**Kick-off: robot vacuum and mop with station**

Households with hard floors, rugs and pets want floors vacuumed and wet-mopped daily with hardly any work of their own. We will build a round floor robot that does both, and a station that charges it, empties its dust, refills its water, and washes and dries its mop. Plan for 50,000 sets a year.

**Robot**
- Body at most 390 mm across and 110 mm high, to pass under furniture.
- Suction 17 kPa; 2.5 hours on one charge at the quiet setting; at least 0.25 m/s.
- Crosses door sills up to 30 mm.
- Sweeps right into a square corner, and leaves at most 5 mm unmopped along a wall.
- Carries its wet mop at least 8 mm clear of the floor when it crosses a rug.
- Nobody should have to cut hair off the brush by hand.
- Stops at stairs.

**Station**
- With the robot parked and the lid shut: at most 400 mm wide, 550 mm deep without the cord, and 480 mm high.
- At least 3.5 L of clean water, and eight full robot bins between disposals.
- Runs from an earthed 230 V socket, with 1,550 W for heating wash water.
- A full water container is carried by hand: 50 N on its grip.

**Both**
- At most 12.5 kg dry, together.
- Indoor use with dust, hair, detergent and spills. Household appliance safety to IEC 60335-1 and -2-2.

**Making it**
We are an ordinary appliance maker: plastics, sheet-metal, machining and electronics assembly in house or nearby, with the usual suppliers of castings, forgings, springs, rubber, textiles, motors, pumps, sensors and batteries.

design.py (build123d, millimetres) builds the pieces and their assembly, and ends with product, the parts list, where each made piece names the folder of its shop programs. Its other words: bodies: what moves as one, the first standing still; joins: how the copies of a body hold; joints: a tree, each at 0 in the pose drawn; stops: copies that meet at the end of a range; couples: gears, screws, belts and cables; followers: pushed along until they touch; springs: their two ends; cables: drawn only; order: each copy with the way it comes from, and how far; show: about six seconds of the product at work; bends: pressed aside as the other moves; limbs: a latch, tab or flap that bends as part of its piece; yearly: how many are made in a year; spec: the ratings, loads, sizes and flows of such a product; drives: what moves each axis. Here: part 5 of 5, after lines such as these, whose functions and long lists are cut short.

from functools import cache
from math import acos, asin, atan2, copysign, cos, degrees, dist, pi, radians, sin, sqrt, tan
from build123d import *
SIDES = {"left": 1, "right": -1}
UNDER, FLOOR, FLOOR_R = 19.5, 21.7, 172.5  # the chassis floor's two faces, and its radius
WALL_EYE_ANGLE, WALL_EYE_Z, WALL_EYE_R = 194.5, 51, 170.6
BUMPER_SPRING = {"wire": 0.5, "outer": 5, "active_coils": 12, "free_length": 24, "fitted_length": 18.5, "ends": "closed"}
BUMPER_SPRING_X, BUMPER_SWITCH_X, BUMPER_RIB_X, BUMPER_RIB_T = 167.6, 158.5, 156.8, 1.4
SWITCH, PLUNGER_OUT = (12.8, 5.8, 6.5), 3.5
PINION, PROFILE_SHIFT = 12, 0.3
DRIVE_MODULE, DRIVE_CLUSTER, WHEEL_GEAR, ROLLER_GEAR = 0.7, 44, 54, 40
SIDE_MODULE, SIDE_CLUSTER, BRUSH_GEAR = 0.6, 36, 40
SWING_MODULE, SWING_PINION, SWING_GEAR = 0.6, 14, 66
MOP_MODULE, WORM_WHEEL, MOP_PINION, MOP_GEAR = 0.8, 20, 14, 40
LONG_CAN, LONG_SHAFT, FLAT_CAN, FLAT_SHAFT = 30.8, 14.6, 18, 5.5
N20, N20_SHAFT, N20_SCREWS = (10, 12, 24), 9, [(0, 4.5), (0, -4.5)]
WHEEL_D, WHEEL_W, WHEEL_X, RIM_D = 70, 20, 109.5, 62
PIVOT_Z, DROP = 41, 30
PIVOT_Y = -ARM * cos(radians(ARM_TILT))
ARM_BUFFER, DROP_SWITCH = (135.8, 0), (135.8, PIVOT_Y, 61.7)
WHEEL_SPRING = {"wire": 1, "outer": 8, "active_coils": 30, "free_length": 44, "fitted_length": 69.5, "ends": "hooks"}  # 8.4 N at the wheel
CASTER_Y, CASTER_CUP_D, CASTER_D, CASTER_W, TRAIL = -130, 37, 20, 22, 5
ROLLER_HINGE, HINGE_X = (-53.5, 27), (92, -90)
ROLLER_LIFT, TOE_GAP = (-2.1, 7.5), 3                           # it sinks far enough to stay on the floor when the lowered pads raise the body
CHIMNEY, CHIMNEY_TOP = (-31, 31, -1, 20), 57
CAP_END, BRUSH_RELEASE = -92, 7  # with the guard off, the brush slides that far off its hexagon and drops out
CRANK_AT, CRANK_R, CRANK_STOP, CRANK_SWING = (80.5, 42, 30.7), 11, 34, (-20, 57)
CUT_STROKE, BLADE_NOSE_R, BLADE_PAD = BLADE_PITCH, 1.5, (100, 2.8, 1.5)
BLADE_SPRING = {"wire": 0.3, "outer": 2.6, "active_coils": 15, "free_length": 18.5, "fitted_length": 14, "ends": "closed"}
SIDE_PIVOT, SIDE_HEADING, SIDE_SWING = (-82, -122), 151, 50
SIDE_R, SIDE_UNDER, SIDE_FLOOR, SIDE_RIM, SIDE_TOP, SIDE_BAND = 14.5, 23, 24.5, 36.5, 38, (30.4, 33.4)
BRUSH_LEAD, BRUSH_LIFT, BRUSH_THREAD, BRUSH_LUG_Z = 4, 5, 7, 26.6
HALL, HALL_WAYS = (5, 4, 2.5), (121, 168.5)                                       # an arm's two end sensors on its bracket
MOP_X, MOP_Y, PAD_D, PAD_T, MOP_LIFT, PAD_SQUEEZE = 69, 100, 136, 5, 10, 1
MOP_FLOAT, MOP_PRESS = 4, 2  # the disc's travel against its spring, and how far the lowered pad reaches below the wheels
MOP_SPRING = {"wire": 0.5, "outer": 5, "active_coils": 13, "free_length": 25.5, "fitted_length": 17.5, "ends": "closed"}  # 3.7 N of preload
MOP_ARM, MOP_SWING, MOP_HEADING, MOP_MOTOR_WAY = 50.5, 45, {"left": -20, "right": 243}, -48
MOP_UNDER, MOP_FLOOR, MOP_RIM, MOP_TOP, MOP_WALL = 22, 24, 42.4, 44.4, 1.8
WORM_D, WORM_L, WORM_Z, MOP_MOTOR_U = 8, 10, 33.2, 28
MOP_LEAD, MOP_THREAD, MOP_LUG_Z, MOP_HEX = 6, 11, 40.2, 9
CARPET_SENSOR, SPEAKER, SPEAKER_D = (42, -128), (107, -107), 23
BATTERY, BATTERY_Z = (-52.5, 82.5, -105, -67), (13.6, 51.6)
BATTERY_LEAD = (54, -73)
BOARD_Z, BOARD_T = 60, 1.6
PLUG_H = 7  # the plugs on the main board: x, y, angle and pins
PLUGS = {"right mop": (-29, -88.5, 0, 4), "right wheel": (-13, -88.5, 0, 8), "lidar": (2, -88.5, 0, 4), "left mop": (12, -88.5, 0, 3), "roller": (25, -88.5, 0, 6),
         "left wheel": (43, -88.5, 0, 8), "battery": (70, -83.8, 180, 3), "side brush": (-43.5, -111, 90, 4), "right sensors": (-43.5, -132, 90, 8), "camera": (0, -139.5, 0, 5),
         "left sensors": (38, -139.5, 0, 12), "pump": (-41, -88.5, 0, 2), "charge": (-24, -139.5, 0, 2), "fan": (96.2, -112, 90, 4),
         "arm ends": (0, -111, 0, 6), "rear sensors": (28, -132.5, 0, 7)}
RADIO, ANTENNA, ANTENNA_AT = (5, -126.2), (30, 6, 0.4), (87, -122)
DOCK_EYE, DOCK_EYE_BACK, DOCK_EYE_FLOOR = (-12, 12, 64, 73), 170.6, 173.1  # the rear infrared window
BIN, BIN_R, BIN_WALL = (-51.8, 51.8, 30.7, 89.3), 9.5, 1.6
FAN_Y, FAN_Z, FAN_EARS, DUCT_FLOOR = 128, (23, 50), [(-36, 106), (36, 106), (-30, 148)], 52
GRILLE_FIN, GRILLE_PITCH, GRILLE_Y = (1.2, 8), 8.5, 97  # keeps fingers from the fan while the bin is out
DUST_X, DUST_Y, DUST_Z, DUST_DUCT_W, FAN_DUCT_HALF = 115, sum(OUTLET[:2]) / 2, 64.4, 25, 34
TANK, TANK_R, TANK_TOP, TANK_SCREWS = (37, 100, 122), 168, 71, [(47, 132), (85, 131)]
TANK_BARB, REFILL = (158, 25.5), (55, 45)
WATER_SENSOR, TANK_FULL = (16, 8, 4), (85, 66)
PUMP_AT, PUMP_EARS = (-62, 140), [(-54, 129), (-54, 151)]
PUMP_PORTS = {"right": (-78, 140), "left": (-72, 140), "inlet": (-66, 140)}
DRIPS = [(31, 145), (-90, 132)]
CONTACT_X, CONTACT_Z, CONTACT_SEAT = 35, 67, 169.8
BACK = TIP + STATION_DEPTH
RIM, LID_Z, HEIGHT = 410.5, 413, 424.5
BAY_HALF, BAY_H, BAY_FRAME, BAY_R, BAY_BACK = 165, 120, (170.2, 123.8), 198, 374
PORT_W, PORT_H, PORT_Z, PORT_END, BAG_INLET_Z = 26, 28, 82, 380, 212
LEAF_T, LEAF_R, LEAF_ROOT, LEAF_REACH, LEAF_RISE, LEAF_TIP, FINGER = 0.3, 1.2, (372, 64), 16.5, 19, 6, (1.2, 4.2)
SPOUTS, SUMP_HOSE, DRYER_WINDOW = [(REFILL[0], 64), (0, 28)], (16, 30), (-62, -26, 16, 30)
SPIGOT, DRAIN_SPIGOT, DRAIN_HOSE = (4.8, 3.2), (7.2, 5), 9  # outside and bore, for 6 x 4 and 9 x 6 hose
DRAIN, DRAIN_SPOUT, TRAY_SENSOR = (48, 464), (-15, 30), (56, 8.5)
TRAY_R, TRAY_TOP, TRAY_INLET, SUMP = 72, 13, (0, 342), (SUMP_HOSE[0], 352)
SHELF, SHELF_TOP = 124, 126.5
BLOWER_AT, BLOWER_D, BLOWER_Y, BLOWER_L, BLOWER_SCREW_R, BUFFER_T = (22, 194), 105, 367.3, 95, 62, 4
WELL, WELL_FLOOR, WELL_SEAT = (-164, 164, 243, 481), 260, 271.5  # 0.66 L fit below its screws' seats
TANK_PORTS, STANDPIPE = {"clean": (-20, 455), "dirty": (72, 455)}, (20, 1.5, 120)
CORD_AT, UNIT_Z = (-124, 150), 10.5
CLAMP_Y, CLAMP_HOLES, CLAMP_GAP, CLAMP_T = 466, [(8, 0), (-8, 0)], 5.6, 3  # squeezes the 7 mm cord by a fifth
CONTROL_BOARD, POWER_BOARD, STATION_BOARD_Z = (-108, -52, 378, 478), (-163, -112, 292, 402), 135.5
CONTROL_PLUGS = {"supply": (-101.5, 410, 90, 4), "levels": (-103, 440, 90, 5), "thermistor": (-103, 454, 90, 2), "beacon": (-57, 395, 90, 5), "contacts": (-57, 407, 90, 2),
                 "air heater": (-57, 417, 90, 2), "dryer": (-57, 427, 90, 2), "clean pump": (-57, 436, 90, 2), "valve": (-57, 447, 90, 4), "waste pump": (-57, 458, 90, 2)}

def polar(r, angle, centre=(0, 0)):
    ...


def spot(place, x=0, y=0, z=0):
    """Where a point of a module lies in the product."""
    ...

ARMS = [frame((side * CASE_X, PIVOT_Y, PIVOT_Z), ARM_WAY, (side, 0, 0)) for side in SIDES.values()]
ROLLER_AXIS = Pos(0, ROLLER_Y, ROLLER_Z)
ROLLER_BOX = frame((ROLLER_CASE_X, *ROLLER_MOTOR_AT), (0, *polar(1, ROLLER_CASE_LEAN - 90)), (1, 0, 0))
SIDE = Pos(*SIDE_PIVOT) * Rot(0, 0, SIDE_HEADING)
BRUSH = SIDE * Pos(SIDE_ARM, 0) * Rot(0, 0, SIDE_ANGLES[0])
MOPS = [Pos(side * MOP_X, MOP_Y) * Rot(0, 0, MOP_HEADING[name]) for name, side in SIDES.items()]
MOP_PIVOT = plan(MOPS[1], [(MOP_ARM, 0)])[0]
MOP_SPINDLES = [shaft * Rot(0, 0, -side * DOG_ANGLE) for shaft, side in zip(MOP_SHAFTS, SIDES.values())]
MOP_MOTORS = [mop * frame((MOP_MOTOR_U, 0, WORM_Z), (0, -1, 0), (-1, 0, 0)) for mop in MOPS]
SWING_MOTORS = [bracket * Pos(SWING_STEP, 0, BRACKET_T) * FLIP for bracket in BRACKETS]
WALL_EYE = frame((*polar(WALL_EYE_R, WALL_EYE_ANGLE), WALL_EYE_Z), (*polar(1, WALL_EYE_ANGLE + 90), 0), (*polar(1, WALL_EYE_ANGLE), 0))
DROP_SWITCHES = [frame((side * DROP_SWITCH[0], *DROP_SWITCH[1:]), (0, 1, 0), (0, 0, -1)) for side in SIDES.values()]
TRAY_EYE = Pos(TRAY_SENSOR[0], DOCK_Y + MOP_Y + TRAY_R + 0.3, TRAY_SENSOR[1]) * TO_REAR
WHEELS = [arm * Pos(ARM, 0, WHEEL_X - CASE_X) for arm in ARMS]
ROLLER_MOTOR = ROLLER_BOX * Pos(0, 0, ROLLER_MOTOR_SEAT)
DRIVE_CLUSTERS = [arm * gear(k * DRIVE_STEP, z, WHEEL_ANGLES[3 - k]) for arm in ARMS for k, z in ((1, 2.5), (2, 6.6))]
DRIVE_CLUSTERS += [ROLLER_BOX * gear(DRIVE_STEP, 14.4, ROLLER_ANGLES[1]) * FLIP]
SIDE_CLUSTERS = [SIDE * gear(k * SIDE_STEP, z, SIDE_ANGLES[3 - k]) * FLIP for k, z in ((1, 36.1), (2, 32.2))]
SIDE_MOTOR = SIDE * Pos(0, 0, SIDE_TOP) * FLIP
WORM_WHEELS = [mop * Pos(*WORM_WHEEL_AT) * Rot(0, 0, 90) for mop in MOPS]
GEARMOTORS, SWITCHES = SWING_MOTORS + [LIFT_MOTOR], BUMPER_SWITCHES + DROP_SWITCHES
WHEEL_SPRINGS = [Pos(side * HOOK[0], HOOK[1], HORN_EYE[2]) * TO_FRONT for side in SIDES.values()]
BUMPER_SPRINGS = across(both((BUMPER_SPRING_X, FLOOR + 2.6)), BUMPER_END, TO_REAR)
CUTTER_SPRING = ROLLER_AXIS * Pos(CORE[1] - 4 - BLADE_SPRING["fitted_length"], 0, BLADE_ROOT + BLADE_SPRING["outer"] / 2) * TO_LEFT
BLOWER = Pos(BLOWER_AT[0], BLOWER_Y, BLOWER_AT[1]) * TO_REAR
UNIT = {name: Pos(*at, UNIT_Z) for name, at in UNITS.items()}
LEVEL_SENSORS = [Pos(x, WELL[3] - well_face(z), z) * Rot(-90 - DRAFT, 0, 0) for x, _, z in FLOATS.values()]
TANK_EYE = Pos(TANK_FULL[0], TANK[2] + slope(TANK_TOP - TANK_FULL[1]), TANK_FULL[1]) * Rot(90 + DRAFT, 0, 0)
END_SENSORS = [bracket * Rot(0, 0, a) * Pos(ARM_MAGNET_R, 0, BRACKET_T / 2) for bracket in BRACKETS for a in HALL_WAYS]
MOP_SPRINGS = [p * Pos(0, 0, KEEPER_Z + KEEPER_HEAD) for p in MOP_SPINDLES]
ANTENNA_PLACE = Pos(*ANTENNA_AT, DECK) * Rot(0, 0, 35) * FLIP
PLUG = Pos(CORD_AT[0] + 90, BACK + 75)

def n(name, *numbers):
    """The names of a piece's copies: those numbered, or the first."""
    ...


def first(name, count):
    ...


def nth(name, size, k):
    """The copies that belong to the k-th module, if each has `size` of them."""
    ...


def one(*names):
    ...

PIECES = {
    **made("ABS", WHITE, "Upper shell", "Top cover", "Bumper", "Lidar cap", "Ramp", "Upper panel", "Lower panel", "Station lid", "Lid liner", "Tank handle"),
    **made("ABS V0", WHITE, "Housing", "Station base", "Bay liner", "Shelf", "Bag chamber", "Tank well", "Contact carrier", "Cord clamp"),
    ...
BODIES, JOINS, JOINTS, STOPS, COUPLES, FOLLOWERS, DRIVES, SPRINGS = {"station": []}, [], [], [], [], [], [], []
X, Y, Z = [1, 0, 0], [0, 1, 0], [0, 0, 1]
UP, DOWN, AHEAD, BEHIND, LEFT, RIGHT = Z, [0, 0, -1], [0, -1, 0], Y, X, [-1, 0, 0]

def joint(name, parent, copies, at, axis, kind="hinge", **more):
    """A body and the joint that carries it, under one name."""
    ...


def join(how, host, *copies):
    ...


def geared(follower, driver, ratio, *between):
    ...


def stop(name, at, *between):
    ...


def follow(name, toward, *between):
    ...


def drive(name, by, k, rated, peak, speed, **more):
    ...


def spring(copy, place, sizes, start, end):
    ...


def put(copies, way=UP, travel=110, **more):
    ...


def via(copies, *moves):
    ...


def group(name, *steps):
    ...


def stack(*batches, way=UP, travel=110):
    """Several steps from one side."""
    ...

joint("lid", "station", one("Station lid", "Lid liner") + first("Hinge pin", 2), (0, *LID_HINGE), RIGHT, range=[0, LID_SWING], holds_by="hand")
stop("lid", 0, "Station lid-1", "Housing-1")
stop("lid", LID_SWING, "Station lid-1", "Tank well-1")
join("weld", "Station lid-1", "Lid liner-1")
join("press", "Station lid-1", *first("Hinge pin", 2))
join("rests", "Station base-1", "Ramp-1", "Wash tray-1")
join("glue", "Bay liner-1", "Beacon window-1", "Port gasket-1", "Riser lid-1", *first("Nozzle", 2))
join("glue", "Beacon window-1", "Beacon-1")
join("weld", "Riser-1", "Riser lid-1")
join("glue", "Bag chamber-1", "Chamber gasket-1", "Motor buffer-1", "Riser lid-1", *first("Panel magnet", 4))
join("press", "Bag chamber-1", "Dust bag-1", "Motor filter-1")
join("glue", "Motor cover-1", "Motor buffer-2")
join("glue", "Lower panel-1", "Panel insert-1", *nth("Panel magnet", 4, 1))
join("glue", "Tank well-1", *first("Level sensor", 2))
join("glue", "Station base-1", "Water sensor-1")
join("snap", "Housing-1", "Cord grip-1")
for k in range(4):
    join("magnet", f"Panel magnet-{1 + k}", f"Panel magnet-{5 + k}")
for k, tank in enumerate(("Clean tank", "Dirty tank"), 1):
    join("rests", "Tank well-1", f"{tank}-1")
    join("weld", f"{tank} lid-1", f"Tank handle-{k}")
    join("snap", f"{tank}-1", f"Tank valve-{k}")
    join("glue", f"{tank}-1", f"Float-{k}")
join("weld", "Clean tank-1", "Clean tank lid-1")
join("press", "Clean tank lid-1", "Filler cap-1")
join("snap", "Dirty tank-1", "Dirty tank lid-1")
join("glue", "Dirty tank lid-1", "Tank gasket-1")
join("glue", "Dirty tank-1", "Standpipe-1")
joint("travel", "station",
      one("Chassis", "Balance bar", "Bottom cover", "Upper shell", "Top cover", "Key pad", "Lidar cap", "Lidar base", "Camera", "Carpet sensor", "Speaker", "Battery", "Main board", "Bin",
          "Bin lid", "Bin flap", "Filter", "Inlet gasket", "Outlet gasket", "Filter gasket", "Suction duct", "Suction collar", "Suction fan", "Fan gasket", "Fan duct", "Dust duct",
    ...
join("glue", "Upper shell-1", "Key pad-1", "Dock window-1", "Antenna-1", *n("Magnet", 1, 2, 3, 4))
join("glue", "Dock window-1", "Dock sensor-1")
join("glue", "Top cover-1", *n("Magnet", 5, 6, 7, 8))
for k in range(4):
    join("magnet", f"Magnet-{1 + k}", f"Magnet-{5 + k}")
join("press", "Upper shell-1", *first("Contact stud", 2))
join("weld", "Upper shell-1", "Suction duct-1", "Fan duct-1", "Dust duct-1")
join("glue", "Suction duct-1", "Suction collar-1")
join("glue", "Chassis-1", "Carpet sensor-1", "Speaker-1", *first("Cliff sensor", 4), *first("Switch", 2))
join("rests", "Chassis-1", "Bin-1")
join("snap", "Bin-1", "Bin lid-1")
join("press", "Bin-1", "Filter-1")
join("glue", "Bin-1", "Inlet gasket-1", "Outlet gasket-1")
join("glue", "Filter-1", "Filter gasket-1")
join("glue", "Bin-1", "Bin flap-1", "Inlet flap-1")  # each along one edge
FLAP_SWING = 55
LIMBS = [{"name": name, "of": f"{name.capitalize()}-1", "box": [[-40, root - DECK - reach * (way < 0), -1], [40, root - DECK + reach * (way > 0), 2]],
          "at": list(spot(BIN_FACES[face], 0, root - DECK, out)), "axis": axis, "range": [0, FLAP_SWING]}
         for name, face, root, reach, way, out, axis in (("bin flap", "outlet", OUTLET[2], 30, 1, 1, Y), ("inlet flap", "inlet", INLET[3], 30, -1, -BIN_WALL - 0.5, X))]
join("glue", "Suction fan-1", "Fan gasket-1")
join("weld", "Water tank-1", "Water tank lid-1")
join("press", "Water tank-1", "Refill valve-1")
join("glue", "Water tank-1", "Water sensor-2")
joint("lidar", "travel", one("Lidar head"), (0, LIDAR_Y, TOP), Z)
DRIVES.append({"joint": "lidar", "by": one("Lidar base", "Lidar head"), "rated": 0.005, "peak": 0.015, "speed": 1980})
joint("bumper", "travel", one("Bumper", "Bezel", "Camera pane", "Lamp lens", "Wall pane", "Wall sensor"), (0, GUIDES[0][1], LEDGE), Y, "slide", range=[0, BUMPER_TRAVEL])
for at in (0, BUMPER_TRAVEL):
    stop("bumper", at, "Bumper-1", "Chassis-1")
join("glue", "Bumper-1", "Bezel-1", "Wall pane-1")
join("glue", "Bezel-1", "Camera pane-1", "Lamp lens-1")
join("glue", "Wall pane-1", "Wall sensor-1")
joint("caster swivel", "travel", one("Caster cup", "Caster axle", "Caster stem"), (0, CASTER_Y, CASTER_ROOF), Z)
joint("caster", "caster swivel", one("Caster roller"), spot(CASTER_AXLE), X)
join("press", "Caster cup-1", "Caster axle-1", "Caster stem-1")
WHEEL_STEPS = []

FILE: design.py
for k, (name, side) in enumerate(SIDES.items()):
    own = lambda *names: [f"{piece}-{k + 1}" for piece in names]
    arm, wheel, rotor, lid, hood = f"{name} suspension", f"{name} wheel", f"{name} wheel rotor", f"{name.title()} wheel lid-1", f"{name.title()} hood-1"
    case, bush, pinion_copy, shaft, output, hub, tyre = own("Wheel case", "Bush", "Drive pinion", "Wheel motor shaft", "Wheel gear", "Wheel hub", "Tyre")
    clusters, pins = nth("Drive cluster", 2, k), nth("Wheel pin", 2, k)
    joint(arm, "travel", [case, bush, lid] + own("Wheel motor") + pins + nth("Motor screw", 2, k) + nth("Case screw", 3, k), spot(ARMS[k]), RIGHT, range=[0, DROP])
    joint(wheel, arm, [output, hub, tyre] + own("Hub screw"), spot(WHEELS[k]), X)
    joint(f"{name} second stage", arm, clusters[1:], spot(DRIVE_CLUSTERS[2 * k + 1]), X)
    joint(f"{name} first stage", arm, clusters[:1], spot(DRIVE_CLUSTERS[2 * k]), X)
    joint(rotor, arm, [shaft, pinion_copy], spot(ARMS[k]), X)
    geared(f"{name} second stage", wheel, -WHEEL_GEAR / PINION, clusters[1], output)
    geared(f"{name} first stage", f"{name} second stage", -DRIVE_CLUSTER / PINION, *clusters)
    geared(rotor, f"{name} first stage", -DRIVE_CLUSTER / PINION, pinion_copy, clusters[0])
    drive(wheel, "Wheel motor", k + 1, 0.45, 0.65, 480)  # the peak is set by the bridge's current limit
    stop(arm, 0, case, hood)
    stop(arm, DROP, case, "Chassis-1")
    spring(f"Wheel spring-{k + 1}", WHEEL_SPRINGS[k], WHEEL_SPRING, "travel", arm)
    spring(f"Bumper spring-{k + 1}", BUMPER_SPRINGS[k], BUMPER_SPRING, "bumper", "travel")
    joint(f"{name} bumper switch", "travel", own("Plunger"), spot(SWITCHES[k]), Y, "slide", range=[0, 2])
    joint(f"{name} drop switch", "travel", n("Plunger", k + 3), spot(SWITCHES[k + 2]), Z, "slide", range=[0, 2])
    follow(f"{name} bumper switch", -1, f"Plunger-{k + 1}", "Bumper-1")
    follow(f"{name} drop switch", -1, f"Plunger-{k + 3}", case)
    join("press", case, bush, *pins)
    join("press", shaft, pinion_copy)
    join("overmould", hub, tyre)
    join("glue", hood, f"Switch-{k + 3}")
    out, inward = [side, 0, 0], [-side, 0, 0]
    WHEEL_STEPS += [group(wheel, put([hub]), put([tyre], out)),
                    group(arm, put([case]), put(own("Wheel motor") + [shaft], inward),
                          *stack([bush] + pins, nth("Motor screw", 2, k), [pinion_copy], clusters[:1], clusters[1:], [output], [lid], nth("Case screw", 3, k), way=out),
                          *stack(f"@{wheel}", own("Hub screw"), way=inward)),
                    group(hood, put([hood]), put(n("Switch", k + 3) + n("Plunger", k + 3)))]

# Main roller, 12.2:1, with its hair cutter and its lift
joint("roller lift", "travel", one("Roller housing", "Roller gear lid", "Roller motor", "Roller end cap", "Roller pin", "Bearing inner ring", "Roller guard", "Guard lip")
      + n("Bush", 3) + n("Gear pin") + nth("Motor screw", 2, 2) + nth("Case screw", 3, 2), (0, *ROLLER_HINGE), X, range=list(ROLLER_LIFT))
joint("roller", "roller lift", one("Roller gear", "Roller core", "Roller plug", "Roller vanes", "Fixed blade", "Blade pad", "Blade spring", "Bearing outer ring"),
      spot(ROLLER_AXIS), X)
joint("roller stage", "roller lift", n("Drive cluster", 5), spot(DRIVE_CLUSTERS[4]), X)
joint("roller rotor", "roller lift", one("Roller motor shaft") + n("Drive pinion", 3), spot(ROLLER_BOX), X)
joint("cutter", "roller", one("Sliding blade"), spot(CUTTER_SPRING), X, "slide", range=[0, CUT_STROKE])
joint("cutter cam", "roller lift", one("Cutter cam", "One-way clutch"), spot(ROLLER_AXIS), X)
joint("lift crank", "travel", one("Lift crank") + n("Gearmotor shaft", 3), CRANK_AT, RIGHT, range=list(CRANK_SWING))
geared("roller stage", "roller", -ROLLER_GEAR / PINION, "Drive cluster-5", "Roller gear-1")
geared("roller rotor", "roller stage", -DRIVE_CLUSTER / PINION, "Drive pinion-3", "Drive cluster-5")
follow("cutter", -1, "Sliding blade-1", "Cutter cam-1")
follow("roller lift", -1, "Roller housing-1", "Lift crank-1")
stop("roller lift", ROLLER_LIFT[0], "Roller housing-1", "Chassis-1")
for at in CRANK_SWING:
    stop("lift crank", at, "Lift crank-1", "Chassis-1")
spring("Blade spring-1", CUTTER_SPRING, BLADE_SPRING, "cutter", "roller")
drive("roller", "Roller motor", 1, 0.09, 0.3, 6000)
drive("lift crank", "Gearmotor", 3, 0.1, 0.25, 300)
join("press", "Roller housing-1", "Bush-3", "Gear pin-1")
join("snap", "Roller housing-1", "Roller guard-1")
join("glue", "Roller guard-1", "Guard lip-1")
join("press", "Roller motor shaft-1", "Drive pinion-3")
join("glue", "Roller core-1", "Roller plug-1", "Roller vanes-1")
join("glue", "Fixed blade-1", "Blade pad-1")
join("press", "Roller pin-1", "Roller end cap-1", "Bearing inner ring-1")
join("press", "Roller plug-1", "Bearing outer ring-1")
join("press", "Cutter cam-1", "One-way clutch-1")
join("press", "Gearmotor shaft-3", "Lift crank-1")
ROLLER_STEPS = [
    group("cam", put(n("Cutter cam")), put(n("One-way clutch"), LEFT)),
    group("end cap", *stack("Roller end cap", "Roller pin", "@cam", way=LEFT)),
    group("bearing end", *stack("Roller plug", one("Bearing inner ring", "Bearing outer ring"), "@end cap", way=RIGHT)),
    group("fixed blade", put(n("Fixed blade")), put(n("Blade pad"), AHEAD)),
    group("brush", *stack("Roller core", "@fixed blade", "Sliding blade", "Blade spring"), put(["@bearing end"], RIGHT), put(n("Roller vanes"), LEFT, 180)),
    group("guard", *stack("Roller guard", "Guard lip")),
    group("roller", put(n("Roller housing")), via(one("Roller motor", "Roller motor shaft"), (-18, 0, 0), (0, 0, 60)),
          *stack(n("Bush", 3) + n("Gear pin"), nth("Motor screw", 2, 2), "Roller gear", n("Drive cluster", 5), n("Drive pinion", 3),
                 "Roller gear lid", nth("Case screw", 3, 2), way=LEFT)),
    group("lift", put(n("Gearmotor", 3) + n("Gearmotor shaft", 3)), put(n("Lift crank"), LEFT))]

# Side brush, 30:1. Driven backward, its spindle climbs in the output gear.
BRUSH_TURN = 360 * BRUSH_LIFT / BRUSH_LEAD
joint("side swing", "travel", one("Side arm", "Side arm lid", "Side motor", "Felt ring", "Swing gear", "Clutch ring", "Arm magnet") + first("Side motor screw", 2) + first("Side pin", 2),
      spot(SIDE, z=SIDE_TOP), Z, range=[0, SIDE_SWING])
joint("side brush", "side swing", one("Brush gear"), spot(BRUSH, z=SIDE_FLOOR), Z)
joint("side brush lift", "side brush", one("Brush spindle", "Side brush", "Brush screw"), spot(BRUSH, z=SIDE_FLOOR), Z, "screw", pitch=BRUSH_LEAD, range=[0, BRUSH_TURN],
      holds_by=one("Felt ring", "Brush spindle"))
joint("side second stage", "side swing", n("Side cluster", 2), spot(SIDE_CLUSTERS[1]), Z)
joint("side first stage", "side swing", n("Side cluster", 1), spot(SIDE_CLUSTERS[0]), Z)
joint("side rotor", "side swing", one("Side motor shaft", "Side pinion"), spot(SIDE_MOTOR), Z)
geared("side second stage", "side brush", -BRUSH_GEAR / PINION, "Side cluster-2", "Brush gear-1")
geared("side first stage", "side second stage", -SIDE_CLUSTER / PINION, "Side cluster-1", "Side cluster-2")
geared("side rotor", "side first stage", -SIDE_CLUSTER / PINION, "Side pinion-1", "Side cluster-1")
drive("side brush", "Side motor", 1, 0.04, 0.12, 1200)
stop("side brush lift", 0, "Brush spindle-1", "Brush gear-1")
stop("side brush lift", BRUSH_TURN, "Side brush-1", "Brush gear-1")
join("weld", "Side arm-1", "Side arm lid-1")
join("press", "Side arm-1", *first("Side pin", 2))
join("glue", "Side arm lid-1", "Felt ring-1")
join("press", "Side motor shaft-1", "Side pinion-1")
SIDE_STEPS = [
    group("side lid", *stack("Side arm lid", "Arm magnet", one("Side motor", "Side motor shaft")), *stack(first("Side motor screw", 2), "Side pinion", "Felt ring", way=DOWN)),
    group("side arm", *stack("Side arm", first("Side pin", 2), "Brush gear"), put(n("Brush spindle"), UP, 26, lead=BRUSH_LEAD, at=list(spot(BRUSH))),
          *stack(n("Side cluster", 2), n("Side cluster", 1), "@side lid", "Clutch ring", "Swing gear"))]

# Mops, 57:1. Driven backward, each spindle climbs in its gear, held back by its lip seal. Let down, each disc floats on its spring.
# The discs pull off by hand; the station doesn't take them off
MOP_TURN, MOP_STEPS = 360 * (MOP_LIFT + MOP_PRESS) / MOP_LEAD, []
for k, (name, side) in enumerate(SIDES.items()):
    own = lambda *names: [f"{piece}-{k + 1}" for piece in names]
    mop, carrier, spindle, pin = f"{name} mop", "travel" if name == "left" else "mop swing", f"{name.title()} mop spindle-1", f"Gear pin-{k + 2}"
    case, shaft, worm_copy, worm_wheel, nut, disc_copy = own("Mop case", "Mop motor shaft", "Worm", "Worm wheel", "Mop gear", "Mop disc")
    dog_pin, keeper, magnet, cloth = own("Dog pin", "Mop keeper", "Mop magnet", "Mop pad")
    fixed, lead, axis = own("Mop case", "Mop lid", "Mop motor", "Lip seal") + [pin] + nth("Case screw", 3, k + 3), -side * MOP_LEAD, spot(MOPS[k], z=MOP_FLOOR)
    if name == "left":
        BODIES["travel"] += fixed
    else:
        joint(carrier, "travel", fixed + own("Swing gear", "Clutch ring", "Arm magnet"), (*MOP_PIVOT, MOP_FLOOR), Z, range=[0, MOP_SWING])
    joint(mop, carrier, [nut], axis, Z)
    joint(f"{mop} lift", mop, [spindle, dog_pin] + own("Mop spring"), axis, Z, "screw", pitch=lead, range=sorted([0, side * MOP_TURN]),
          holds_by=own("Lip seal") + [spindle])
    joint(f"{mop} float", f"{mop} lift", [keeper, magnet, disc_copy, cloth], axis, Z, "slide", range=[0, MOP_FLOAT], after={f"{mop} lift": side * MOP_TURN})
    joint(f"{mop} stage", carrier, [worm_wheel], spot(WORM_WHEELS[k], z=WORM_Z), Z)
    joint(f"{mop} rotor", carrier, [shaft, worm_copy], spot(MOP_MOTORS[k]), (*polar(1, MOP_HEADING[name]), 0))
    geared(f"{mop} stage", mop, -MOP_GEAR / MOP_PINION, worm_wheel, nut)
    geared(f"{mop} rotor", f"{mop} stage", WORM_WHEEL, worm_copy, worm_wheel)
    drive(mop, "Mop motor", k + 1, 0.22, 0.4, 1110)
    stop(f"{mop} lift", 0, spindle, nut)
    stop(f"{mop} lift", side * MOP_TURN, dog_pin, nut)
    stop(f"{mop} float", 0, keeper, spindle)
    stop(f"{mop} float", MOP_FLOAT, disc_copy, spindle)
    spring(f"Mop spring-{k + 1}", MOP_SPRINGS[k], MOP_SPRING, f"{mop} float", f"{mop} lift")
    join("press", case, pin, f"Lip seal-{k + 1}")
    join("press", shaft, worm_copy)
    join("press", spindle, dog_pin)
    join("glue", disc_copy, magnet)
    join("glue", disc_copy, cloth)  # a glued hook-and-loop sheet, from which the pad peels off
    join("magnet", keeper, magnet)
    MOP_STEPS += [group(f"{mop} motor", put(own("Mop motor") + [shaft]), put([worm_copy], [*polar(-1, MOP_HEADING[name]), 0])),
                  group(f"{mop} disc", put([disc_copy]), put([magnet]), put([cloth], DOWN)),
                  group(mop, *stack([case], [pin] + own("Lip seal"), [worm_wheel], f"@{mop} motor", [nut]), put([spindle], DOWN, 50, lead=lead, at=list(axis)),
                        *stack([keeper], own("Mop spring")), put([dog_pin], list(Plane(MOP_SPINDLES[k]).x_dir), 30), *stack(own("Mop lid"), nth("Case screw", 3, k + 3)),
                        *stack(*[own(piece) for piece in ("Arm magnet", "Clutch ring", "Swing gear") if name == "right"]))]

# Swing drives, 4.7:1 from a gearmotor
SWING_STEPS = []
for k, (name, swing, arm, hub) in enumerate((("side swing", SIDE_SWING, "Side arm-1", "Side arm lid-1"), ("mop swing", MOP_SWING, "Mop case-2", "Mop lid-2")), 1):
    joint(f"{name} pinion", "travel", n("Gearmotor shaft", k) + n("Swing pinion", k), spot(SWING_MOTORS[k - 1]), Z)
    geared(f"{name} pinion", name, -SWING_GEAR / SWING_PINION, f"Swing pinion-{k}", f"Swing gear-{k}")
    drive(name, "Gearmotor", k, 0.3, 0.45, 64)
    for at in (0, swing):
        stop(name, at, arm, "Chassis-1")
    join("press", f"Clutch ring-{k}", hub, f"Swing gear-{k}")  # a slip clutch, which lets go at about 0.45 N m
    join("press", hub, f"Arm magnet-{k}")
    join("glue", f"Swing bracket-{k}", *nth("End sensor", 2, k - 1))
    join("glue", f"Gearmotor shaft-{k}", f"Swing pinion-{k}")  # retaining compound; the shaft's flat carries the torque
    SWING_STEPS.append(group(name, *stack(n("Swing bracket", k), nth("End sensor", 2, k - 1), n("Gearmotor", k) + n("Gearmotor shaft", k)),
                             *stack(nth("Gearmotor screw", 2, k - 1), n("Swing pinion", k), way=DOWN)))

ROBOT_STEPS = [
    *WHEEL_STEPS, *ROLLER_STEPS, *SIDE_STEPS, *MOP_STEPS, *SWING_STEPS,
    group("caster", put(n("Caster cup")), put(n("Caster roller"), DOWN), put(n("Caster axle"), LEFT)),
    group("water tank", put(n("Water tank")), put(n("Refill valve"), BEHIND), put(n("Water sensor", 2), AHEAD), put(n("Water tank lid"))),
    group("bin", put(n("Bin")), via(n("Inlet flap"), (0, 10, 0), (0, 0, 40)), put(n("Bin lid")), put(one("Bin flap", "Outlet gasket"), LEFT), put(n("Inlet gasket"), AHEAD), *stack("Filter", "Filter gasket", way=BEHIND)),
    group("bumper", put(n("Bumper")), *stack("Bezel", one("Camera pane", "Lamp lens"), way=AHEAD), *stack("Wall pane", "Wall sensor", way=[*polar(-1, WALL_EYE_ANGLE), 0])),
    group("dock window", *stack("Dock window", "Dock sensor", way=AHEAD)),
    group("upper shell", *stack("Upper shell", first("Magnet", 4), "Lidar cap"), put(first("Contact stud", 2), BEHIND),
          via(["@dock window"], (0, -8, 0), (0, 0, -70)),
          *stack(first("Cap screw", 3), one("Lidar base", "Lidar head"), first("Lidar screw", 4), one("Key pad", "Antenna", "Suction duct", "Fan duct", "Dust duct"), "Suction collar", way=DOWN)),
    group("top cover", put(n("Top cover")), put(n("Magnet", 5, 6, 7, 8), DOWN)),
    group("robot", put(n("Chassis")), put(["@caster"], DOWN),
          *stack(one("Caster stem", "Carpet sensor", "Speaker") + first("Cliff sensor", 4), n("Switch", 1) + n("Plunger", 1), n("Switch", 2) + n("Plunger", 2),
                 "Balance bar", first("Balance screw", 2), "@lift", "@roller", first("Strap", 3), first("Strap screw", 6), "@left suspension", "@right suspension",
                 "@Left hood-1", "@Right hood-1", "@left mop", "@water tank"),
          put(first("Floor screw", 8) + first("Mop case screw", 3), DOWN),
          *stack(first("Wheel spring", 2), "@side arm", "@right mop", "@side swing", "@mop swing", one("Suction fan", "Drip pump", "Camera"), "Fan gasket", first("Module screw", 11),
                 "Main board", first("Board screw", 4), "@bumper", first("Bumper spring", 2), "@upper shell", first("Deck screw", 7), "@bin", "@top cover"),
          *stack("Battery", "Bottom cover", first("Belly screw", 6), way=DOWN), via(["@brush"], (-BRUSH_RELEASE, 0, 0), (0, 0, -60)),
          *stack("@guard", "Side brush", "Brush screw", "@left mop disc", "@right mop disc", way=DOWN))]
STATION_STEPS = [
    group("contacts", put(n("Contact carrier")), *stack(first("Contact leaf", 2), first("Leaf screw", 2), way=BEHIND)),
    group("bay", put(n("Bay liner")), *stack("@contacts", first("Carrier screw", 2), "Beacon window", "Beacon", first("Nozzle", 2), way=BEHIND, travel=160),
          put(n("Port gasket"), AHEAD, 160)),
    group("motor cover", put(n("Motor cover")), put(n("Motor buffer", 2), AHEAD)),
    group("chamber", put(n("Bag chamber")), *stack(first("Panel magnet", 4) + one("Chamber gasket", "Motor filter"), way=AHEAD, travel=160),
          *stack("Motor buffer", "Emptying motor", "@motor cover", first("Motor cover screw", 4), way=BEHIND)),
    group("riser", put(n("Riser")), put(n("Riser lid"), AHEAD)),
    group("well", put(n("Tank well")), put(first("Level sensor", 2), BEHIND), put(n("Upper panel"), AHEAD), put(first("Wall screw", 4), DOWN, 170)),
    group("lid", put(n("Station lid")), put(n("Lid liner"), DOWN)),
    group("lower panel", put(n("Lower panel")), put(n("Panel insert"), AHEAD), put(nth("Panel magnet", 4, 1), BEHIND)),
    group("Clean tank", put(n("Clean tank")), via(n("Float", 1), (0, -10, 0), (0, 0, 160)), *stack("Clean tank lid", one("Tank handle", "Filler cap")), put(n("Tank valve", 1), DOWN)),
    group("dirty tank lid", *stack("Dirty tank lid", n("Tank handle", 2)), put(n("Tank gasket"), DOWN)),
    group("Dirty tank", put(n("Dirty tank")), via(n("Float", 2), (0, -10, 0), (0, 0, 160)), *stack("Standpipe", "@dirty tank lid", travel=160), put(n("Tank valve", 2), DOWN)),
    *stack("Station base", one("Water heater", "Water valve", "Dryer fan", "Water sensor") + first("Water pump", 2), "Air heater", "@bay", first("Base screw", 14), "Shelf", first("Shelf screw", 4), "@chamber",
           first("Chamber screw", 4), one("Control board", "Power supply"), first("Station board screw", 8), "Cord clamp", first("Clamp screw", 2), travel=300),
    via(["@riser"], (0, 6, 0), (0, 0, 260)), *stack("@well", first("Well screw", 4), travel=200),
    *stack("Housing", first("Heel screw", 2) + nth("Wall screw", 4, 1) + n("Cord grip"), "Mains plug", way=BEHIND, travel=280),
    *stack("@Clean tank", "@Dirty tank", "@lid", travel=160), put(n("Hinge pin", 1), LEFT), put(n("Hinge pin", 2), RIGHT),
    *stack("Dust bag", "@lower panel", way=AHEAD, travel=160), via(n("Wash tray"), (0, 0, 5), (0, -200, 0)), via(n("Ramp"), (0, 0, 20), (0, -100, 0))]


def headings(points):
    return [(Vector(b) - Vector(a)).normalized() for a, b in zip(points[:1] + points[:-1], points[1:] + points[-1:])]


def cable(d, finish, start, points, end=None):
    """A lead or hose through points of one body; its last point may lie on another."""
    bodies = [start] * (len(points) - 1) + [end or start]
    return {"d": d, "finish": finish, "through": [[body, [round(v, 2) for v in p], [round(v, 2) for v in way]] for body, p, way in zip(bodies, points, headings(points))]}


def from_plug(plug, points, along=0):
    x, y, angle, _ = PLUGS[plug]
    return [(*polar(along, angle, (x, y)), BOARD_Z + BOARD_T + PLUG_H), *points]


def lead(plug, *points, d=2.4, to=None):
    """A sheathed lead with all the cores that its unit needs."""
    return cable(d, "black rubber", "travel", from_plug(plug, points), to)


def wires(points, cores, to=None, spread=1):
    """Single wires (d, colour) side by side; at their plug they lie that many times as far apart."""
    ways = headings(points)
    aside = [ways[0].cross(Vector(Z)).normalized()]
    for way in ways[1:]:
        aside.append((aside[-1] - way * aside[-1].dot(way)).normalized())
    aside[0] *= spread
    sizes = [d for d, _ in cores]
    return [cable(d, f"{colour} rubber", "travel", [Vector(p) + v * (sum(sizes) / 2 - sum(sizes[:k]) - d / 2) for p, v in zip(points, aside)], to) for k, (d, colour) in enumerate(cores)]


def pair(plug, *points, d=1, to=None, along=0):
    return wires(from_plug(plug, points, along), [(d, "red"), (d, "black")], to)


def station_lead(plug, *points, d=3):
    x, y = CONTROL_PLUGS[plug][:2]
    return cable(d, "black rubber", "station", [(x, y, STATION_BOARD_Z + BOARD_T + PLUG_H), *points])


def below(plug, x, *points):
    """A lead from the control board that goes down through the shelf."""
    return station_lead(plug, (-50, CONTROL_PLUGS[plug][1] + 10, 154), (x, 466, 146), (x, 476, SHELF), (x, 472, 96), *points)


def hose(*points, d=6, on_body="station"):
    return cable(d, "clear silicone", on_body, list(points))


def port(name, x, y, z):
    return spot(UNIT[name], x, y, z)


def over_hood(side, y):
    return [(side * 100, y, 73.6), (side * 125, y, 73.6), (side * 145, y, 73.6), (side * 152.5, y, 73.7), (side * 155.5, y, 71)]


# The leads' ties and the hoses' clips are left out
# Robot rails. PACK: 14.4 V, 10 A behind its fuse, by two 1.5 mm2 wires; charged at 1 A from the two studs by a charger chip that needs no controller and revives a flat pack.
#   VBAT: PACK behind the main switch, a MOSFET that the start key or the dock turns on, and that the motion controller holds on or lets go.
#   +5V: step-down converter from VBAT, 3 A. +3V3: regulator from +5V, 1 A. There is no stop button: cliff, drop and bumper signals stop the bridges.
#   Wheel motors (0.85 A peak), roller motor (3.2 A, two pins a pole), mop motors (2 A), side motor (0.8 A), three gear motors (0.25 A): one DRV8871 each on VBAT.
#   Wheel encoders and drop switches: inputs of the motion controller, on the wheel plugs. The arms' four end sensors: on "arm ends". The lift's ends: by its motor's shunt.
#   Suction fan: VBAT 4.5 A with its own driver, PWM and tacho, on "fan". Drip pump: +5V 0.2 A, low-side switch, on "pump".
#   Lidar: +5V 0.4 A and serial, on "lidar". Camera: +5V 0.2 A and USB to the Wi-Fi module, on "camera". Antenna: coax to the module's socket.
#   Cliff and wall sensors, bumper switches: +3V3, and carpet sensor: +5V, each to a controller input; speaker: 1 W amplifier; all on the two sensor plugs.
#   Dock sensor (it steers the robot in backward, and talks with the station's beacon) and the tank's full sensor: +3V3, on "rear sensors".
# Station rails. 230 V 10 A: cord to the power supply's fuse and relays, then to the emptying motor (2.6 A) and the earthed water heater (6.7 A), never both.
#   +20V 4 A: power supply to control board. Contacts 1.2 A, air heater 1.8 A, pumps 0.3 A, dryer fan and each of the valve's two coils 0.2 A, the two relays' coils 0.03 A: one low-side switch each.
#   The voltage on the open contacts tells that the robot has docked, and a shunt what it draws.
#   +3V3 0.1 A: controller, beacon with its receiver, the level sensors of both tanks and of the tray, and the heater's thermistor.
RIGHT_LANE = lambda z: [(-56, -84, 71), (-65, -60, z), (-65, 0, z), (-62, 40, z), (-60, 84, z)]
CABLES = [
    *wires([(*PLUGS["battery"][:2], 66), (69, -67, 64), (52, -61, 59), (36, -66, 57.3), (32, -77, 57), (42, -80, 57), (52, -75, 56.5), (*BATTERY_LEAD, BATTERY_Z[1])], [(2.4, "red"), (1.2, "white"), (2.4, "black")], spread=2.2),
    lead("lidar", (0, -86, 72), (-24, -80, 71), (-42, -68, 68), (-46, -59, 67)),
    lead("camera", (0, -142, 72), (0, -149, 72), (0, -154.5, 68)),
    lead("left wheel", (44, -85, 72), (60, -73, 72.5), (84, -65, 69), (95, -63, 60), spot(ARMS[0], 0, 11, -32.5), to="left suspension"),
    lead("right wheel", (-18, -85, 72), (-50, -80, 72), (-84, -68, 68), (-96, -62, 60), spot(ARMS[1], 0, -11, -32.5), to="right suspension"),
    *[wire for (name, side), switch in zip(SIDES.items(), DROP_SWITCHES) for wire in pair(
        f"{name} wheel", (side * 46, -83, 73), (side * 80, -68, 73.5), (side * 104, -64, 73.6), (side * 129, PIVOT_Y, 73.8), (side * DROP_SWITCH[0], PIVOT_Y, 71), spot(switch, z=-SWITCH[2]))],
    *pair("roller", (24, -84, 71), (42, -72, 70), (44, -44, 60), (47, -30, 51), spot(ROLLER_MOTOR, z=-LONG_CAN), d=1.4, to="roller lift", along=-2),
    *pair("roller", (30, -85, 72.5), (48, -68, 72), (58, -10, 71), (61, 24, 58), (60, 39, 43), (60, CRANK_AT[1], CRANK_AT[2] + N20[0] / 2), along=4),
    *pair("left mop", (18, -85, 73), (56, -66, 73), (76, -10, 72), (94, 30, 58), (104, 50, 45), (128, 60, 41), (139, 74, 40), spot(MOPS[0], 67, 6, 40), spot(MOPS[0], 58.5, 6, 40), d=1.2),
    *pair("right mop", (-34, -85, 72), (-60, -76, 66), (-80, -30, 64), (-92, 24, 66), (-93, 48, 63), spot(MOPS[1], 57, 0, 55), spot(MOPS[1], 59.7, 0, 45), spot(MOPS[1], 59.7, 0, 38), d=1.2, to="mop swing"),
    *pair("right mop", (-34, -86, 73), (-62, -76, 73), (-74, -20, 72), (-78, 20, 71), spot(SWING_MOTORS[1], -2, 5.6, -20)),
    *pair("side brush", (-48, -109, 72), (-66, -106, 70), (-79, -116, 65), spot(SIDE_MOTOR, z=-FLAT_CAN), to="side swing"),
    *pair("side brush", (-47, -112, 72.5), (-56, -116, 73), spot(SWING_MOTORS[0], z=-N20[2])),
    cable(4.5, "black rubber", "travel", [(104, -112, 66), (113, -106, 66), (105, -93, 68), (90, -70, 70), (74, 0, 69), (84, 28, 56), (84, 50, 49), (77, 78, 49), (62, 88, 49), (54, 98, 49),
                                          (42, 112, 47), (*polar(32, -20, (0, FAN_Y)), 42)]),
    *[lead("arm ends", *way, spot(sensor, z=HALL[2] + 8), spot(sensor, z=HALL[2]), d=1.5)
      for sensor, way in zip(END_SENSORS, 2 * [[(-6, -103, 71), (-40, -100, 72.5), (-70, -98, 68)]] + 2 * [[(-6, -101, 71), (-40, -94, 72.5), (-68, -74, 70), (-84, -20, 69), (-86, 34, 68)]])],
    lead("rear sensors", (22, -128, 72), (-24, -126, 72), (-42, -108, 71), *RIGHT_LANE(64), (-46, 134, 66), (-36, 157, 64), (-16, 158, 66), (0, DOCK_EYE_FLOOR - 7, 68.5)),
    lead("rear sensors", (36, -126, 72), (64, -96, 73), (80, -60, 73), (86, 0, 72), (96, 30, 60), (94, 56, 49.5), (90, 84, 49.5), (86, 104, 58), spot(TANK_EYE, z=WATER_SENSOR[2]), d=1.8),
    cable(1.1, "black rubber", "travel", [(RADIO[0] - 7, RADIO[1] + 6, BOARD_Z + BOARD_T + 3.2), (10, -125, 69), (50, -124, 72), (76, -130, 73), spot(ANTENNA_PLACE, z=ANTENNA[2])]),
    *pair("pump", (-45, -87, 72), *RIGHT_LANE(67), (-50, 112, 62), (-47, 134, 47), (-46, PUMP_AT[1], FLOOR + 17)),
    *[lead("charge", (-27, -135, 72), (-38, -110, 72.5), *RIGHT_LANE(z), (-46, 134, z), *last, (x, CONTACT_SEAT - 5, CONTACT_Z), d=1.6)
      for x, z, last in ((-CONTACT_X, 70, [(-35, 154, 68)]), (CONTACT_X, 72.5, [(-26, 153, 71), (20, 153, 69), (33, 158, 67)]))],
    *[cable_end for name, side, y in (("left sensors", 1, -134), ("right sensors", -1, -128)) for cable_end in (
        lead(name, (side * 40, -144, 72), (side * 37, -151, 62), (side * 37, -154, FLOOR + 10)),
        lead(name, (side * 50, y, 72), (side * 84, -96, 73), *over_hood(side, -30), (side * 157, -32, 52), (side * 159, -34, FLOOR + 10)),
        *pair(name, (side * 50, y + 2, 73), (side * 82, -94, 71), (side * 92, -20, 72), *over_hood(side, 20), (side * 158, 12, 54), (side * BUMPER_SWITCH_X, 4, FLOOR + SWITCH[0])))],
    lead("right sensors", (-52, -131, 72), (-88, -98, 73), *over_hood(-1, -38), (-157, -40, 60), spot(WALL_EYE, z=-5), to="bumper"),
    lead("left sensors", (43, -143, 72), (46, -149, 62), (44, -140, 44), (*CARPET_SENSOR, FLOOR + 9)),
    *pair("left sensors", (46, -138, 72), (86, -134, 70), (104, -116, 54), (*SPEAKER, FLOOR + 6)),
    hose((TANK[0] - 5, *TANK_BARB), (26, TANK_BARB[0], 27), (22.5, 159, 36), (21.5, 158, 48), (10, 156, 56), (-40, 151, 56), (-60, 143, 55), (*PUMP_PORTS["inlet"], FLOOR + 22), d=4, on_body="travel"),
    hose((*PUMP_PORTS["right"], FLOOR + 22), (-81, 138, 52), (-89, 133, 48), (*DRIPS[1], FLOOR + 7), d=4, on_body="travel"),
    hose((*PUMP_PORTS["left"], FLOOR + 22), (-69, 142, 60), (-40, 150, 62), (6, 153, 62), (25, 150, 55), (*DRIPS[0], 42), (*DRIPS[0], FLOOR + 7), d=4, on_body="travel"),
    cable(7, "white rubber", "station", [spot(PLUG, 0, -30, 18.5), (-44, 514, 12), (-90, 516, 8), (-118, 546, 50), (-120, 552, 126),
                                         *[(CORD_AT[0], BACK + out, CORD_AT[1]) for out in (36, 17, -8, CLAMP_Y - BACK, CLAMP_Y - BACK - 10)], (-126, 432, 151), (-134, POWER_BOARD[3] - 10, 152)]),
    cable(4, "black rubber", "station", [(-122, POWER_BOARD[3] - 10, 158), (-116, 420, 176), (-60, 476, 196), (6, 481, 194), (BLOWER_AT[0], 474, BLOWER_AT[1]), spot(BLOWER, z=BLOWER_L)]),
    cable(6, "black rubber", "station", [(-146, POWER_BOARD[3] - 10, 146), (-140, 408, 144), (-132, 418, SHELF), (-132, 420, 84), (-118, 430, 58), (-92, 444, 76), (-60, 454, 90),
                                         (-30, 460, 70), port("heater", -43, 0, 33)]),  # it hangs in a drip loop
    station_lead("supply", (-106, 406, 154), (-110, 394, 158), (POWER_BOARD[1] - 2, 384, 156), d=4),
    *[station_lead("levels", (-102, 448, 170), (-88, 480, 236), *way, spot(sensor, 0, 30, 4), spot(sensor, 0, 7, 3))
      for sensor, way in zip(LEVEL_SENSORS, ([], [(-40, 484.5, 254), (80, 484.5, 256), (121, 484.5, 284)]))],
    station_lead("levels", (-96, 452, 156), (-50, 468, 156), (-39, 478, SHELF), (-20, 472, 100), (40, 440, 70), (57, 434, 34), (57, 424, 11), (56, 408, 6.5),
                 *[(TRAY_SENSOR[0], y, TRAY_SENSOR[1]) for y in (BAY_BACK + 8, BAY_BACK - 2)], spot(TRAY_EYE, z=WATER_SENSOR[2])),
    station_lead("thermistor", (-108, 446, 154), (-120, 424, 140), (-120, 418, SHELF), (-100, 430, 84), (-20, 452, 60), port("heater", -20, 0, 33)),
    below("beacon", -45, (-20, 420, 100), (0, BAY_BACK + 6, 99)),
    *[below("contacts", -42, (side * 30, 420, 72), (side * CONTACT_X, 392, 67), (side * CONTACT_X, LEAF_ROOT[0] + 1, LEAF_ROOT[1] + 3.5)) for side in SIDES.values()],
    below("air heater", -45, (-44, 420, 60), port("air heater", 0, 0, 23)),
    below("dryer", -45, (-46, 466, 60), port("dryer", 20, 20, 26)),
    below("clean pump", -42, (-20, 430, 66), port("clean pump", -24, 0, 28)),
    below("valve", -39, (20, 440, 96), (72, 426, 66), port("valve", 0, 11, 30)),
    below("waste pump", -39, (30, 476, 76), (80, 466, 56), port("waste pump", -24, 0, 28)),
    hose((*TANK_PORTS["clean"], WELL_FLOOR - 10), (-24, 458, 240), (-28, 476, 200), (-28, 478, SHELF), (-10, 460, 90), (30, 422, 76), port("clean pump", 14, 0, 38)),
    hose((*DRAIN, WELL_FLOOR - 10), (54, 470, 226), (66, 478, 180), (66, 478, SHELF), (52, 460, 104), (14, 430, 96), (-12, 408, 56), *[(DRAIN_SPOUT[0], BAY_BACK + out, DRAIN_SPOUT[1]) for out in (10, -3)],
         (DRAIN_SPOUT[0], 354, 20), d=DRAIN_HOSE),
    hose(port("clean pump", 24, 0, 38), (47, 424, 72), (56, 452, 74), port("heater", 36, 0, 42)),
    hose(port("heater", -36, 0, 42), (-6, 454, 76), (50, 424, 90), (66, 411, 76), port("valve", -6, 5, 45)),
    hose(port("valve", 6, 5, 45), (78, 410, 76), (60, 408, 76), (REFILL[0], 398, 64), (SPOUTS[0][0], BAY_BACK + 12.5, SPOUTS[0][1])),
    hose(port("valve", 0, -6, 45), (64, 398, 54), (30, 398, 48), (4, 398, 32), (SPOUTS[1][0], BAY_BACK + 12.5, SPOUTS[1][1])),
    hose((*SUMP, 5.3), (*SUMP, 14), (SUMP_HOSE[0], 358, 26), *[(SUMP_HOSE[0], BAY_BACK + out, SUMP_HOSE[1]) for out in (-3, 4)], (22, 386, 31), (44, 389, 34), (94, 388, 40),
         (112, 430, 72), (121, 456, 70), port("waste pump", 14, 0, 38)),
    hose(port("waste pump", 24, 0, 38), (126, 464, 76), (88, 477, 104), (82, 478, SHELF_TOP + 6), (78, 474, 200), (73, 457, 240), (*TANK_PORTS["dirty"], WELL_FLOOR - 10)),
]
FLOWS = [
    {"of": "air", "bar": 0.17, "in": [0, 10, CHIMNEY_TOP - 2], "out": [0, DUST_Y, 50], "open": {"inlet flap": FLAP_SWING}, "bore": 14},  # roller to bin
    {"of": "air", "bar": 0.17, "in": [0, GRILLE_Y + 14, 64], "out": [0, FAN_Y + 40, 37], "bore": 18},  # from behind filter and grille to the fan's outlet
    {"of": "air", "bar": 0.17, "in": [BIN[1] - 10, DUST_Y, 34], "out": [DUST_X, 120, 64], "open": {"bin flap": FLAP_SWING}, "bore": 12},  # the bin's floor to the robot's dust port
    {"of": "air", "bar": 0.17, "in": [DUST_X, 345, PORT_Z], "out": [DUST_X, 345, BAG_INLET_Z], "bore": 20},  # the bay's dust port to the bag
]


def driven(distance):
    return {"travel": distance, **{name: round(degrees(2 * distance / d)) for name, d in (("left wheel", WHEEL_D), ("right wheel", WHEEL_D), ("caster", CASTER_D))}}


product = {
    "name": "Robot vacuum and mop with its station",
    "yearly": 50000,
    "pieces": PIECES, "bodies": BODIES, "joins": JOINS, "joints": JOINTS, "stops": STOPS, "couples": COUPLES, "followers": FOLLOWERS, "springs": SPRINGS, "drives": DRIVES,
    "limbs": LIMBS, "bends": [one("Suction collar", "Roller housing")], "cables": CABLES,
    "order": ROBOT_STEPS + STATION_STEPS + [via(["@robot"], (0, -200, 0))],
    "show": [
        {"move": {**driven(220), "lidar": 720}, "seconds": 1.5},
        {"move": {"left mop lift": MOP_TURN, "right mop lift": -MOP_TURN, "left mop float": MOP_PRESS, "right mop float": MOP_PRESS, "side swing": SIDE_SWING, "mop swing": MOP_SWING,
                  "lidar": 1200}, "seconds": 1},
        {"move": {**driven(380), "lidar": 2160, "roller": 1440, "cutter cam": 1440, "side brush": 720, "left mop": -720, "right mop": 720, "mop swing": 0}, "seconds": 2, "steady": True},
        {"move": {"lift crank": CRANK_SWING[1], "roller": 720, "side brush lift": BRUSH_TURN, "left mop lift": 0, "right mop lift": 0, "left mop float": 0, "right mop float": 0,
                  "side swing": 0, "lid": 70, "lidar": 2880}, "seconds": 1.5}],
    "spec": {"size": [350, None, HEIGHT], "grams": 11200, "volts": 230, "watts": 1550, "run_hours": 2.5, "hot": {"Water heater-1": 105, "Air heater-1": 70},
             "loads": [{"on": "Tank handle-1", "newtons": 50, "way": UP}],  # the full tank
             "flows": FLOWS},
}
